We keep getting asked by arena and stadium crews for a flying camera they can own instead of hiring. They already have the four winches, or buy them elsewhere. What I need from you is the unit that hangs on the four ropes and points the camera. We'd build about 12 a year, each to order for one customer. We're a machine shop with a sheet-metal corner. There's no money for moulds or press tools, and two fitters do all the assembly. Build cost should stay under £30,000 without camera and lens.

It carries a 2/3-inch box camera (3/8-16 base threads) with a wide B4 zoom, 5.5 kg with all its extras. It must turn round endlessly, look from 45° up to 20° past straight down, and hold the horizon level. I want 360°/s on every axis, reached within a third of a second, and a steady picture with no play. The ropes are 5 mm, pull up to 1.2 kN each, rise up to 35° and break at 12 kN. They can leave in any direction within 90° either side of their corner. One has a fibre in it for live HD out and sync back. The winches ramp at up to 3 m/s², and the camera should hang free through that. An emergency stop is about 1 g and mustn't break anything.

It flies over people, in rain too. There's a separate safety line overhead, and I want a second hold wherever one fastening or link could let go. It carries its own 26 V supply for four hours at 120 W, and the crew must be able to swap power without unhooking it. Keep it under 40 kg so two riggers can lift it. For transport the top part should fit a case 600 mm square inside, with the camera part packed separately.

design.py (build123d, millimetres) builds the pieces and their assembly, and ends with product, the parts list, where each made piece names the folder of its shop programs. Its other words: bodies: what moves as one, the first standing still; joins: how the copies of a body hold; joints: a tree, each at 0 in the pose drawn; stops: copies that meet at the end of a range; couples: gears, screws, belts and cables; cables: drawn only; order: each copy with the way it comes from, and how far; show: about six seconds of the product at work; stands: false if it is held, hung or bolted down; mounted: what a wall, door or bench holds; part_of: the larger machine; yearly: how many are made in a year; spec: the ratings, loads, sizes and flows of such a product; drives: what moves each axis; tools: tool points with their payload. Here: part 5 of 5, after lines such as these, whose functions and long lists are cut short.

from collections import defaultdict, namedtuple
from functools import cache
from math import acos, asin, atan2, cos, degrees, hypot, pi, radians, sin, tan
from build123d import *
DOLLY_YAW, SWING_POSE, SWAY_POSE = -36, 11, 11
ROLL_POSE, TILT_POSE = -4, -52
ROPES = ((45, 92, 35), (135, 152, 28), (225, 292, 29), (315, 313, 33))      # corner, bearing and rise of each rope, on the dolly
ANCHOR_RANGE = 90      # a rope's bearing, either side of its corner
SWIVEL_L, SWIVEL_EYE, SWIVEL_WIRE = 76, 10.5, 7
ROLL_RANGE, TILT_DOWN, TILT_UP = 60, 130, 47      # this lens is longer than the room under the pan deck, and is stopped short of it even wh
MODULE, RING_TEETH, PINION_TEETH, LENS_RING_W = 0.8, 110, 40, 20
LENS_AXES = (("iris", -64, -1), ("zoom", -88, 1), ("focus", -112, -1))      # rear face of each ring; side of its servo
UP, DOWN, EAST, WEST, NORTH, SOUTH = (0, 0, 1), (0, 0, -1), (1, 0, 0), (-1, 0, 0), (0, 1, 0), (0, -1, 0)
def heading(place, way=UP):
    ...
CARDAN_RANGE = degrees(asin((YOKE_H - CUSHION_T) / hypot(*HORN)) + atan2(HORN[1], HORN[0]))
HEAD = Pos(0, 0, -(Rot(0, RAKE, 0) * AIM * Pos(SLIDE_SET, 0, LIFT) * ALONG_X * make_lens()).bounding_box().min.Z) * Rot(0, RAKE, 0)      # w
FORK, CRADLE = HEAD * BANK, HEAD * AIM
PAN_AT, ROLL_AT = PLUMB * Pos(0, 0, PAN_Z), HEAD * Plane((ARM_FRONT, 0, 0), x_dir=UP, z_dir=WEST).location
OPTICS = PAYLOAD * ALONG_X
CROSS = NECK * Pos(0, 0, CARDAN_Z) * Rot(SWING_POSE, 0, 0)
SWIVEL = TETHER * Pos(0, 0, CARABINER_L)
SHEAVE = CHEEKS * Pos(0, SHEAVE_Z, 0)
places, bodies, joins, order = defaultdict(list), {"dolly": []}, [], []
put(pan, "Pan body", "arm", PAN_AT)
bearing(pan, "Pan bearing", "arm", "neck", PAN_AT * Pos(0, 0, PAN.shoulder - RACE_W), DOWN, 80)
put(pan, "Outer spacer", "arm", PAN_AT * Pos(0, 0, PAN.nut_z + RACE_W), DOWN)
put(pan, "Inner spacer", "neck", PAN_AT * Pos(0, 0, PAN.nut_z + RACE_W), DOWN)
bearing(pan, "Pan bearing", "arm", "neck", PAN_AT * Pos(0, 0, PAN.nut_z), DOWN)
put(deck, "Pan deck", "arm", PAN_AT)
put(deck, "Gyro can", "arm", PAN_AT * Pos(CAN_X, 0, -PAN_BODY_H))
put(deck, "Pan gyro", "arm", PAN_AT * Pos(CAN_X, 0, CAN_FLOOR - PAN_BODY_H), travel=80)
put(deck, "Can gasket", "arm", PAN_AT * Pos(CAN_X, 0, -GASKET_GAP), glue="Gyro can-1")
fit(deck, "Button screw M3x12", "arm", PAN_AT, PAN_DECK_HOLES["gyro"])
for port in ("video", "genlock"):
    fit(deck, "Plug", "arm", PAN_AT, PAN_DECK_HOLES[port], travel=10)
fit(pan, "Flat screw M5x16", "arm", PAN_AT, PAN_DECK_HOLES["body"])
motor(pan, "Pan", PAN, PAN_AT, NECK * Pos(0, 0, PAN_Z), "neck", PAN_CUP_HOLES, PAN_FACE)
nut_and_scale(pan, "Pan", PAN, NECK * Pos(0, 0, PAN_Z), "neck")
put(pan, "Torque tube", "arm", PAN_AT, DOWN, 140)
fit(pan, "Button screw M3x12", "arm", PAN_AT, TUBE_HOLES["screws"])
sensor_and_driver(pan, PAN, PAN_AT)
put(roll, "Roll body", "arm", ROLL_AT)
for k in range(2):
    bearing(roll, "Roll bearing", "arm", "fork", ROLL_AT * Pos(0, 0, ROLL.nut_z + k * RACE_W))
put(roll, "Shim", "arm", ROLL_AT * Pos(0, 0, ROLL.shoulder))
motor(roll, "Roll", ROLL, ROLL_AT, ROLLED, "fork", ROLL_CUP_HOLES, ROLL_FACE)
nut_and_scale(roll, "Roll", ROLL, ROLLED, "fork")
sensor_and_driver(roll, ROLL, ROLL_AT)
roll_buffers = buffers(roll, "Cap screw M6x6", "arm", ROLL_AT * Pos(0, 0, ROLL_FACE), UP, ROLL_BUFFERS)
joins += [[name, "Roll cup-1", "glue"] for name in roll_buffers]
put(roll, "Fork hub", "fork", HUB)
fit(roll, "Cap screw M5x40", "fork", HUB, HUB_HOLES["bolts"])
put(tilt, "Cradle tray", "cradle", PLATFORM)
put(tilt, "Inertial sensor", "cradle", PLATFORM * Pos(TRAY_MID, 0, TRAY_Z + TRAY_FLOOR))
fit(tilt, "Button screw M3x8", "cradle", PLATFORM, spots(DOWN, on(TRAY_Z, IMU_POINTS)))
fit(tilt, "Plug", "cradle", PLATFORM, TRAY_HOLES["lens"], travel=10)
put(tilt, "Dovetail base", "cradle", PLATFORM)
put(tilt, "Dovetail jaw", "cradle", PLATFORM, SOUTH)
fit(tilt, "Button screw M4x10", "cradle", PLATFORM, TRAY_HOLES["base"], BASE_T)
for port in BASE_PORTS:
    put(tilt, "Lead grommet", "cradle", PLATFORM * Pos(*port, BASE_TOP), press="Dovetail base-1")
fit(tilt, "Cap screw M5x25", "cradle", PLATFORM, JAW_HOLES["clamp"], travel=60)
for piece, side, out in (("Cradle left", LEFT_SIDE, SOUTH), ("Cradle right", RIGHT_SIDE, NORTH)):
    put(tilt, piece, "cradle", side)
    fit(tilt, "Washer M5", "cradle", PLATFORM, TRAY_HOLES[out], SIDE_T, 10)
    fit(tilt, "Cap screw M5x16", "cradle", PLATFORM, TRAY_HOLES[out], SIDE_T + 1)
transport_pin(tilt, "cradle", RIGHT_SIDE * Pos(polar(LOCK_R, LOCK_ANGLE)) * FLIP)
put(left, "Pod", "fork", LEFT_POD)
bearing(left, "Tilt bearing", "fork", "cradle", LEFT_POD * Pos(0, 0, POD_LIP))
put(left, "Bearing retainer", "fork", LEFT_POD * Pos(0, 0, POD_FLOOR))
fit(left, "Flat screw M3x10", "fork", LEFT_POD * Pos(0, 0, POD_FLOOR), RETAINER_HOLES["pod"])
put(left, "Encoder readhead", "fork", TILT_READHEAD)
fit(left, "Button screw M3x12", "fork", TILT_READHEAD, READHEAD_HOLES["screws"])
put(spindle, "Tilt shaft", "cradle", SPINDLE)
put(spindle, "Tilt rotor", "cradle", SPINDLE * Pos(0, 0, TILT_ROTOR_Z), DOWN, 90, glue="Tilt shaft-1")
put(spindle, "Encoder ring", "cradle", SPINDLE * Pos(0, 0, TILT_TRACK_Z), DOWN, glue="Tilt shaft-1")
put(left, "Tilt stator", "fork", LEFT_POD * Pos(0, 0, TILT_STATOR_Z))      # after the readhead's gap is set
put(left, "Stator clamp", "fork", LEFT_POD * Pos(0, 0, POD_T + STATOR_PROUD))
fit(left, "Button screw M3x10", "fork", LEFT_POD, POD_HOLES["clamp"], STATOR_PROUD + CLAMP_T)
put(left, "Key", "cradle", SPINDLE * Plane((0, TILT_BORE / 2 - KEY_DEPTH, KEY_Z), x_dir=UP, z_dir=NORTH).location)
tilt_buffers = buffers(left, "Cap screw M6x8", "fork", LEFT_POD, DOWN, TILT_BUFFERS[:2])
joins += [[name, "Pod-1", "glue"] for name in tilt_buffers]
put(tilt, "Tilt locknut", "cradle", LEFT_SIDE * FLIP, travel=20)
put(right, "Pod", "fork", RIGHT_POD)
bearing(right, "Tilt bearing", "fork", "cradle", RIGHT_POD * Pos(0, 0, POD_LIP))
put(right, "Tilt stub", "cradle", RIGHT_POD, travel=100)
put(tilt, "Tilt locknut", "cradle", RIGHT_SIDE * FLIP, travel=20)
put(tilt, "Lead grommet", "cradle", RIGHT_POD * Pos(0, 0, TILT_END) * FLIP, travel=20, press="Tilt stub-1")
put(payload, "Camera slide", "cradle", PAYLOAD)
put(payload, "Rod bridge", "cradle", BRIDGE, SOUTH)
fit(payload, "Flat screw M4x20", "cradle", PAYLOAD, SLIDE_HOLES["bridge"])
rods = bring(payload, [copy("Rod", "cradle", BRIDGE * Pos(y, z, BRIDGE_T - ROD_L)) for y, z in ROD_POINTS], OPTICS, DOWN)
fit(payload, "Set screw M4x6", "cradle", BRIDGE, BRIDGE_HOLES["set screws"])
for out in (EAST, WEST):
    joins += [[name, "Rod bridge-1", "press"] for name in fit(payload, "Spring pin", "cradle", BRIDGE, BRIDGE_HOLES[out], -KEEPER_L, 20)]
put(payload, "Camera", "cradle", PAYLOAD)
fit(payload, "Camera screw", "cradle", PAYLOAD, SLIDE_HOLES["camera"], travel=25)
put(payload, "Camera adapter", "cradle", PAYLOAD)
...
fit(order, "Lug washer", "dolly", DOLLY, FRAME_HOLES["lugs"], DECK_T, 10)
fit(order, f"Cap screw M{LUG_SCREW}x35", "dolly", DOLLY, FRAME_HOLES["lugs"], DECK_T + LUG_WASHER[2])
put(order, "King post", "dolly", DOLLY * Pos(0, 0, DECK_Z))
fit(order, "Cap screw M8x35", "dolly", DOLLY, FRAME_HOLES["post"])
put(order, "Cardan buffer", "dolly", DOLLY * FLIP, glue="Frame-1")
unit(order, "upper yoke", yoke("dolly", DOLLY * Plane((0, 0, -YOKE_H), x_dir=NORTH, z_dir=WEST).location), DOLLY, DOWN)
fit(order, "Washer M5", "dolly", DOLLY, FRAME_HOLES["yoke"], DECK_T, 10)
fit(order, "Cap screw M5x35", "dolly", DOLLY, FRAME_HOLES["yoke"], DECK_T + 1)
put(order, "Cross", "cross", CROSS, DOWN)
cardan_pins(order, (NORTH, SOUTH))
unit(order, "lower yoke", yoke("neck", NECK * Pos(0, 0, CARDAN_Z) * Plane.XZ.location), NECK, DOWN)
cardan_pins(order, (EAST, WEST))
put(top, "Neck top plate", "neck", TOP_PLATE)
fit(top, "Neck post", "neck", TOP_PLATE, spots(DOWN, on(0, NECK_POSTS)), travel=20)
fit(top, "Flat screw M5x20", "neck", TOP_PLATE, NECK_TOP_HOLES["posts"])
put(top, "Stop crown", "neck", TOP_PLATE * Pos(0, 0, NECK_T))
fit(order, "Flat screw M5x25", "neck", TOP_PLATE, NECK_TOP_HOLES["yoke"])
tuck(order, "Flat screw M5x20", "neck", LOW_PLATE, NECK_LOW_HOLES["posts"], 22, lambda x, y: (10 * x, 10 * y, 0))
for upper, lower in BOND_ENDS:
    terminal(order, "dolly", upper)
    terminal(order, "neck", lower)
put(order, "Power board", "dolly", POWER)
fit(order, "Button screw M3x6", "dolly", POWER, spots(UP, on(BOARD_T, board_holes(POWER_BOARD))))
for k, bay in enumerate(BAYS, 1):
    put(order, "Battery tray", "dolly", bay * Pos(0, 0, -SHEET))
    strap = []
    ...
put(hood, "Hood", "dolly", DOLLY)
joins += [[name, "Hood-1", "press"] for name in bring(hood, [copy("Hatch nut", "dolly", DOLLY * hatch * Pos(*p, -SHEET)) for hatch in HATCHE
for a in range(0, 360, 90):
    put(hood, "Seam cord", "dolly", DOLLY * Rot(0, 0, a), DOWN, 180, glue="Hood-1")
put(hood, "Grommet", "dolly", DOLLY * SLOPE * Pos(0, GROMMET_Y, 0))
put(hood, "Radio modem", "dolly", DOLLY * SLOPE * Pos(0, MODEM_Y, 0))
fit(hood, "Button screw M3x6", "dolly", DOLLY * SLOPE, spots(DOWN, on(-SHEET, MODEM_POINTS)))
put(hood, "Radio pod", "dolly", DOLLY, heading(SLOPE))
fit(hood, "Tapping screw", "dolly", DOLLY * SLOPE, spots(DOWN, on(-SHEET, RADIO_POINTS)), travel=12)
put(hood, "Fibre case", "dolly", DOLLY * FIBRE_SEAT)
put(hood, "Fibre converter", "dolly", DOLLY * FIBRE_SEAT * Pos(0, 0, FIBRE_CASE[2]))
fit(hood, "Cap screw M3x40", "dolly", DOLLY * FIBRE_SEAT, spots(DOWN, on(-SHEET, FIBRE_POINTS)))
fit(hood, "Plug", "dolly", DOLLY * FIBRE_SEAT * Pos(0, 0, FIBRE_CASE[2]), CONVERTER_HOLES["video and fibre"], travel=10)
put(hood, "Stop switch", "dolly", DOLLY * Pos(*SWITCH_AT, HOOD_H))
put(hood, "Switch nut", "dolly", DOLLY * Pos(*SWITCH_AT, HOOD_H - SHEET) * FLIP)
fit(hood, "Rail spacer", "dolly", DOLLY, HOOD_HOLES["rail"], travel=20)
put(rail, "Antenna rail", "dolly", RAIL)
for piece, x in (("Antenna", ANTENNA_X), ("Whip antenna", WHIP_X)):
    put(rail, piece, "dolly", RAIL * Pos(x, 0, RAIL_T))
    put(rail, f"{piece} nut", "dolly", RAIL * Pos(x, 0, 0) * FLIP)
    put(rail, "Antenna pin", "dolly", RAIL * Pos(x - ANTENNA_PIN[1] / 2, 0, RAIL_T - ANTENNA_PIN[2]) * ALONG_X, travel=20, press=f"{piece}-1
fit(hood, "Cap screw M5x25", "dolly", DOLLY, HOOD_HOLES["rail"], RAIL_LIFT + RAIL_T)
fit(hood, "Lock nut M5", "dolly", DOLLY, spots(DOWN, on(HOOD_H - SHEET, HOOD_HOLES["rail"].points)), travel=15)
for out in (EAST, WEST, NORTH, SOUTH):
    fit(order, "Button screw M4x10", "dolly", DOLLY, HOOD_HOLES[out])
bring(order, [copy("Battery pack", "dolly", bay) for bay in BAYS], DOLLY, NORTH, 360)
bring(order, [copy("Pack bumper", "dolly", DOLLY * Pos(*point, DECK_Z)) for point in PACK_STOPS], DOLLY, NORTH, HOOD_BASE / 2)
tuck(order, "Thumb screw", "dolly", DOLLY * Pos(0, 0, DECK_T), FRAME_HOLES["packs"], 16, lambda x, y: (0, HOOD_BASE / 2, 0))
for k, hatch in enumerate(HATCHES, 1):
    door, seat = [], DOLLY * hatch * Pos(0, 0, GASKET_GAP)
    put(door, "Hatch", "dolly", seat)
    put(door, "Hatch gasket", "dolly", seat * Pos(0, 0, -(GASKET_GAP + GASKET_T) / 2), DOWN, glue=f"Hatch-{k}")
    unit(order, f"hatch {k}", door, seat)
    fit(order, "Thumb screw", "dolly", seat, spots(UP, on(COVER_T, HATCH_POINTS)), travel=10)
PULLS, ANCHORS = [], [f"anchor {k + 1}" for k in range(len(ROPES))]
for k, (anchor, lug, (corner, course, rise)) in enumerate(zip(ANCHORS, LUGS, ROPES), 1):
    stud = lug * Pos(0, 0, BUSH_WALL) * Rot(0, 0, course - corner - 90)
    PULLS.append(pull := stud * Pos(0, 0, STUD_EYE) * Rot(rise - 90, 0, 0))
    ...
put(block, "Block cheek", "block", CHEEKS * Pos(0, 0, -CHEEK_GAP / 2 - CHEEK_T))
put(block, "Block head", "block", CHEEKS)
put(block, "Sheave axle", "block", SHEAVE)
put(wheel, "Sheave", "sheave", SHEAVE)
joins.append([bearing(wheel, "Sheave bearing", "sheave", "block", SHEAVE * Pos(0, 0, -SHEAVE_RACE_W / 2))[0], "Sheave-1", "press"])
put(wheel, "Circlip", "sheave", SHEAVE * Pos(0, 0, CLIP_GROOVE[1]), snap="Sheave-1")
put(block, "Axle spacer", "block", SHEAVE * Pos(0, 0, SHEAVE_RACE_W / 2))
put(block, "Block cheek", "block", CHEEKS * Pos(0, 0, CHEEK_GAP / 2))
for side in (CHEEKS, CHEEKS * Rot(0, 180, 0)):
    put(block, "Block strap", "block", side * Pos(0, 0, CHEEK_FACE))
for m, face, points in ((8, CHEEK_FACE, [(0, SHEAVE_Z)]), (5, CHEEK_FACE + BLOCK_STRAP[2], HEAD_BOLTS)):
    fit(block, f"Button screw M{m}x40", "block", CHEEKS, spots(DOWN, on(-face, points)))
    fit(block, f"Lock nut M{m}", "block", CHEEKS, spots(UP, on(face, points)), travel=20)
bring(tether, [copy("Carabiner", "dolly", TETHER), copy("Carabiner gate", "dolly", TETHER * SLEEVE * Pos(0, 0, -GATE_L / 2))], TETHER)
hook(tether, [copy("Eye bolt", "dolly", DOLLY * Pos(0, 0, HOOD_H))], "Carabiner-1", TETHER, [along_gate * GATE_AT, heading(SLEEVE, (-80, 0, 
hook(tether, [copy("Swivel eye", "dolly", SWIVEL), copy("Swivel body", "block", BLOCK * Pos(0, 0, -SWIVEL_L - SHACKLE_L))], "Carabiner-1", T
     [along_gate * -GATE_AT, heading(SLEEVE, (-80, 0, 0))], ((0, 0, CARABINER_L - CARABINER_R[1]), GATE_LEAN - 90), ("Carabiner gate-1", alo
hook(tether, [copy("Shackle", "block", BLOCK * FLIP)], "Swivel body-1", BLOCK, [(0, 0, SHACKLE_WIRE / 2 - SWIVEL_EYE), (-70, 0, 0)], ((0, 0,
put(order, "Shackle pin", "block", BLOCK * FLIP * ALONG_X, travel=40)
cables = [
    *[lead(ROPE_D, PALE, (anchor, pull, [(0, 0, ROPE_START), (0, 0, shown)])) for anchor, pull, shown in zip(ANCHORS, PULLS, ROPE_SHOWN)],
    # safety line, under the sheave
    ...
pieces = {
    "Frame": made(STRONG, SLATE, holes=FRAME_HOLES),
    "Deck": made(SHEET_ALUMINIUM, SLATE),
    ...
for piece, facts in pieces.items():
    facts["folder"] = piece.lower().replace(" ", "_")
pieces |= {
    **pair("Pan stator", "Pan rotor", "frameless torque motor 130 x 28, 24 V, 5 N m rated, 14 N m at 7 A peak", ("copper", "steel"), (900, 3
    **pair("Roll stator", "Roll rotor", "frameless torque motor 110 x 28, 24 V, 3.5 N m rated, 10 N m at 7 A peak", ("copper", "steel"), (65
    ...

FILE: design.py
def hinge(name, on_body, moves, place, axis=UP, **more):
    return {"name": name, "type": "hinge", "on": on_body, "moves": moves, "at": tuple(place.position), "axis": heading(place, axis), **more}


ROLL_ENDS, TILT_ENDS = [s * ROLL_RANGE - ROLL_POSE for s in (-1, 1)], [-TILT_DOWN - TILT_POSE, TILT_UP - TILT_POSE]
SWING_ENDS, SWAY_ENDS = [s * CARDAN_RANGE + SWING_POSE for s in (-1, 1)], [s * CARDAN_RANGE + SWAY_POSE for s in (-1, 1)]
LENS_RATIO = RING_TEETH / PINION_TEETH
product = {
    "name": "Cable-suspended stadium camera, flying unit",
    "yearly": 12,
    "part_of": "four-winch cable camera system",
    "pieces": pieces,
    "bodies": bodies,
    "joins": joins,
    "joints": [
        # The cardan swings under the head's weight and the flight's accelerations; its washers only damp it.
        hinge("sway", "dolly", "cross", CROSS, NORTH, range=SWAY_ENDS, after={"swing": SWING_POSE}, holds_by="load"),
        hinge("swing", "cross", "neck", CROSS, EAST, range=SWING_ENDS, holds_by="load"),
        hinge("pan", "neck", "arm", PAN_AT),
        hinge("roll", "arm", "fork", ROLL_AT, DOWN, range=ROLL_ENDS),
        hinge("tilt", "fork", "cradle", FORK, NORTH, range=TILT_ENDS),
        *[hinge(axis, "cradle", f"{axis} ring", OPTICS * Pos(0, 0, z), range=[-50, 50]) for axis, z, _ in LENS_AXES],
        *[hinge(f"{axis} servo", "cradle", f"{axis} pinion", pinion) for (axis, _, _), pinion in zip(LENS_AXES, PINIONS)],
        hinge("swivel", "dolly", "block", SWIVEL * Pos(0, 0, SWIVEL_L / 2)),
        hinge("sheave", "block", "sheave", SHEAVE),
        *[hinge(anchor, "dolly", anchor, lug, range=[corner - course + s * ANCHOR_RANGE for s in (-1, 1)], holds_by="load") for anchor, lug, (corner, course, _) in zip(ANCHORS, LUGS, ROPES)],
    ],
    "stops": [{"joint": joint, "at": end, "between": [lug, buffer]} for joint, lug, ends, pads in (("roll", "Fork hub-1", ROLL_ENDS, roll_buffers), ("tilt", "Cradle left-1", TILT_ENDS, tilt_buffers)) for end, buffer in zip(ends, pads)]
    + [{"joint": joint, "at": end, "between": ["Stop crown-1", "Cardan buffer-1"]} for joint, ends in (("swing", SWING_ENDS), ("sway", SWAY_ENDS)) for end in ends],
    "couples": [{"follows": f"{axis} servo", "drive": axis, "ratio": -LENS_RATIO, "between": [f"Servo pinion-{k}", f"Lens ring-{k}"]} for k, (axis, _, _) in enumerate(LENS_AXES, 1)],
    "drives": [
        {"joint": "pan", "by": ["Pan rotor-1", "Pan stator-1"], "rated": 5, "peak": 14, "speed": 360, "brake": False},
        {"joint": "roll", "by": ["Roll stator-1", "Roll rotor-1"], "rated": 3.5, "peak": 10, "speed": 360, "brake": False},
        {"joint": "tilt", "by": ["Tilt stator-1", "Tilt rotor-1"], "rated": 2.2, "peak": 6.5, "speed": 360, "brake": False},
        *[{"joint": axis, "by": [f"Lens servo-{k}", f"Servo pinion-{k}"], "rated": 1.2, "peak": 1.3, "speed": 120} for k, (axis, _, _) in enumerate(LENS_AXES, 1)],
    ],
    "tools": [{"on": "Camera-1", "at": tuple(HEAD.position), "payload_kg": 1.5}],      # the head is rated for 5.5 kg, of which camera, lens and servos as drawn take 4; the slide trims out 0.9 N m of what is added
    "cables": cables,
    "order": order,
    "show": [
        {"move": {"tilt": 40, "pan": 60, "sheave": 360, "zoom": 40}, "seconds": 1.5},
        {"move": {"pan": 200, "roll": 40, "swing": 8, "sheave": 720, "focus": 40}, "seconds": 1.5},
        {"move": {"pan": 360, "roll": -30, "tilt": 70, "swing": 0, "sway": -6, "sheave": 1080, "zoom": -40, "iris": 30}, "seconds": 2},
        {"move": {"roll": 0, "tilt": 0, "sway": 0, "sheave": 1440, "zoom": 0, "focus": 0, "iris": 0}, "seconds": 1.5},
    ],
    "stands": False,
    "mounted": [f"Thimble-{k + 1}" for k in range(len(ROPES))],      # no wall holds them, but the four winch ropes
    "spec": {"grams": 29500, "volts": 26, "watts": 120, "run_hours": 4},
}
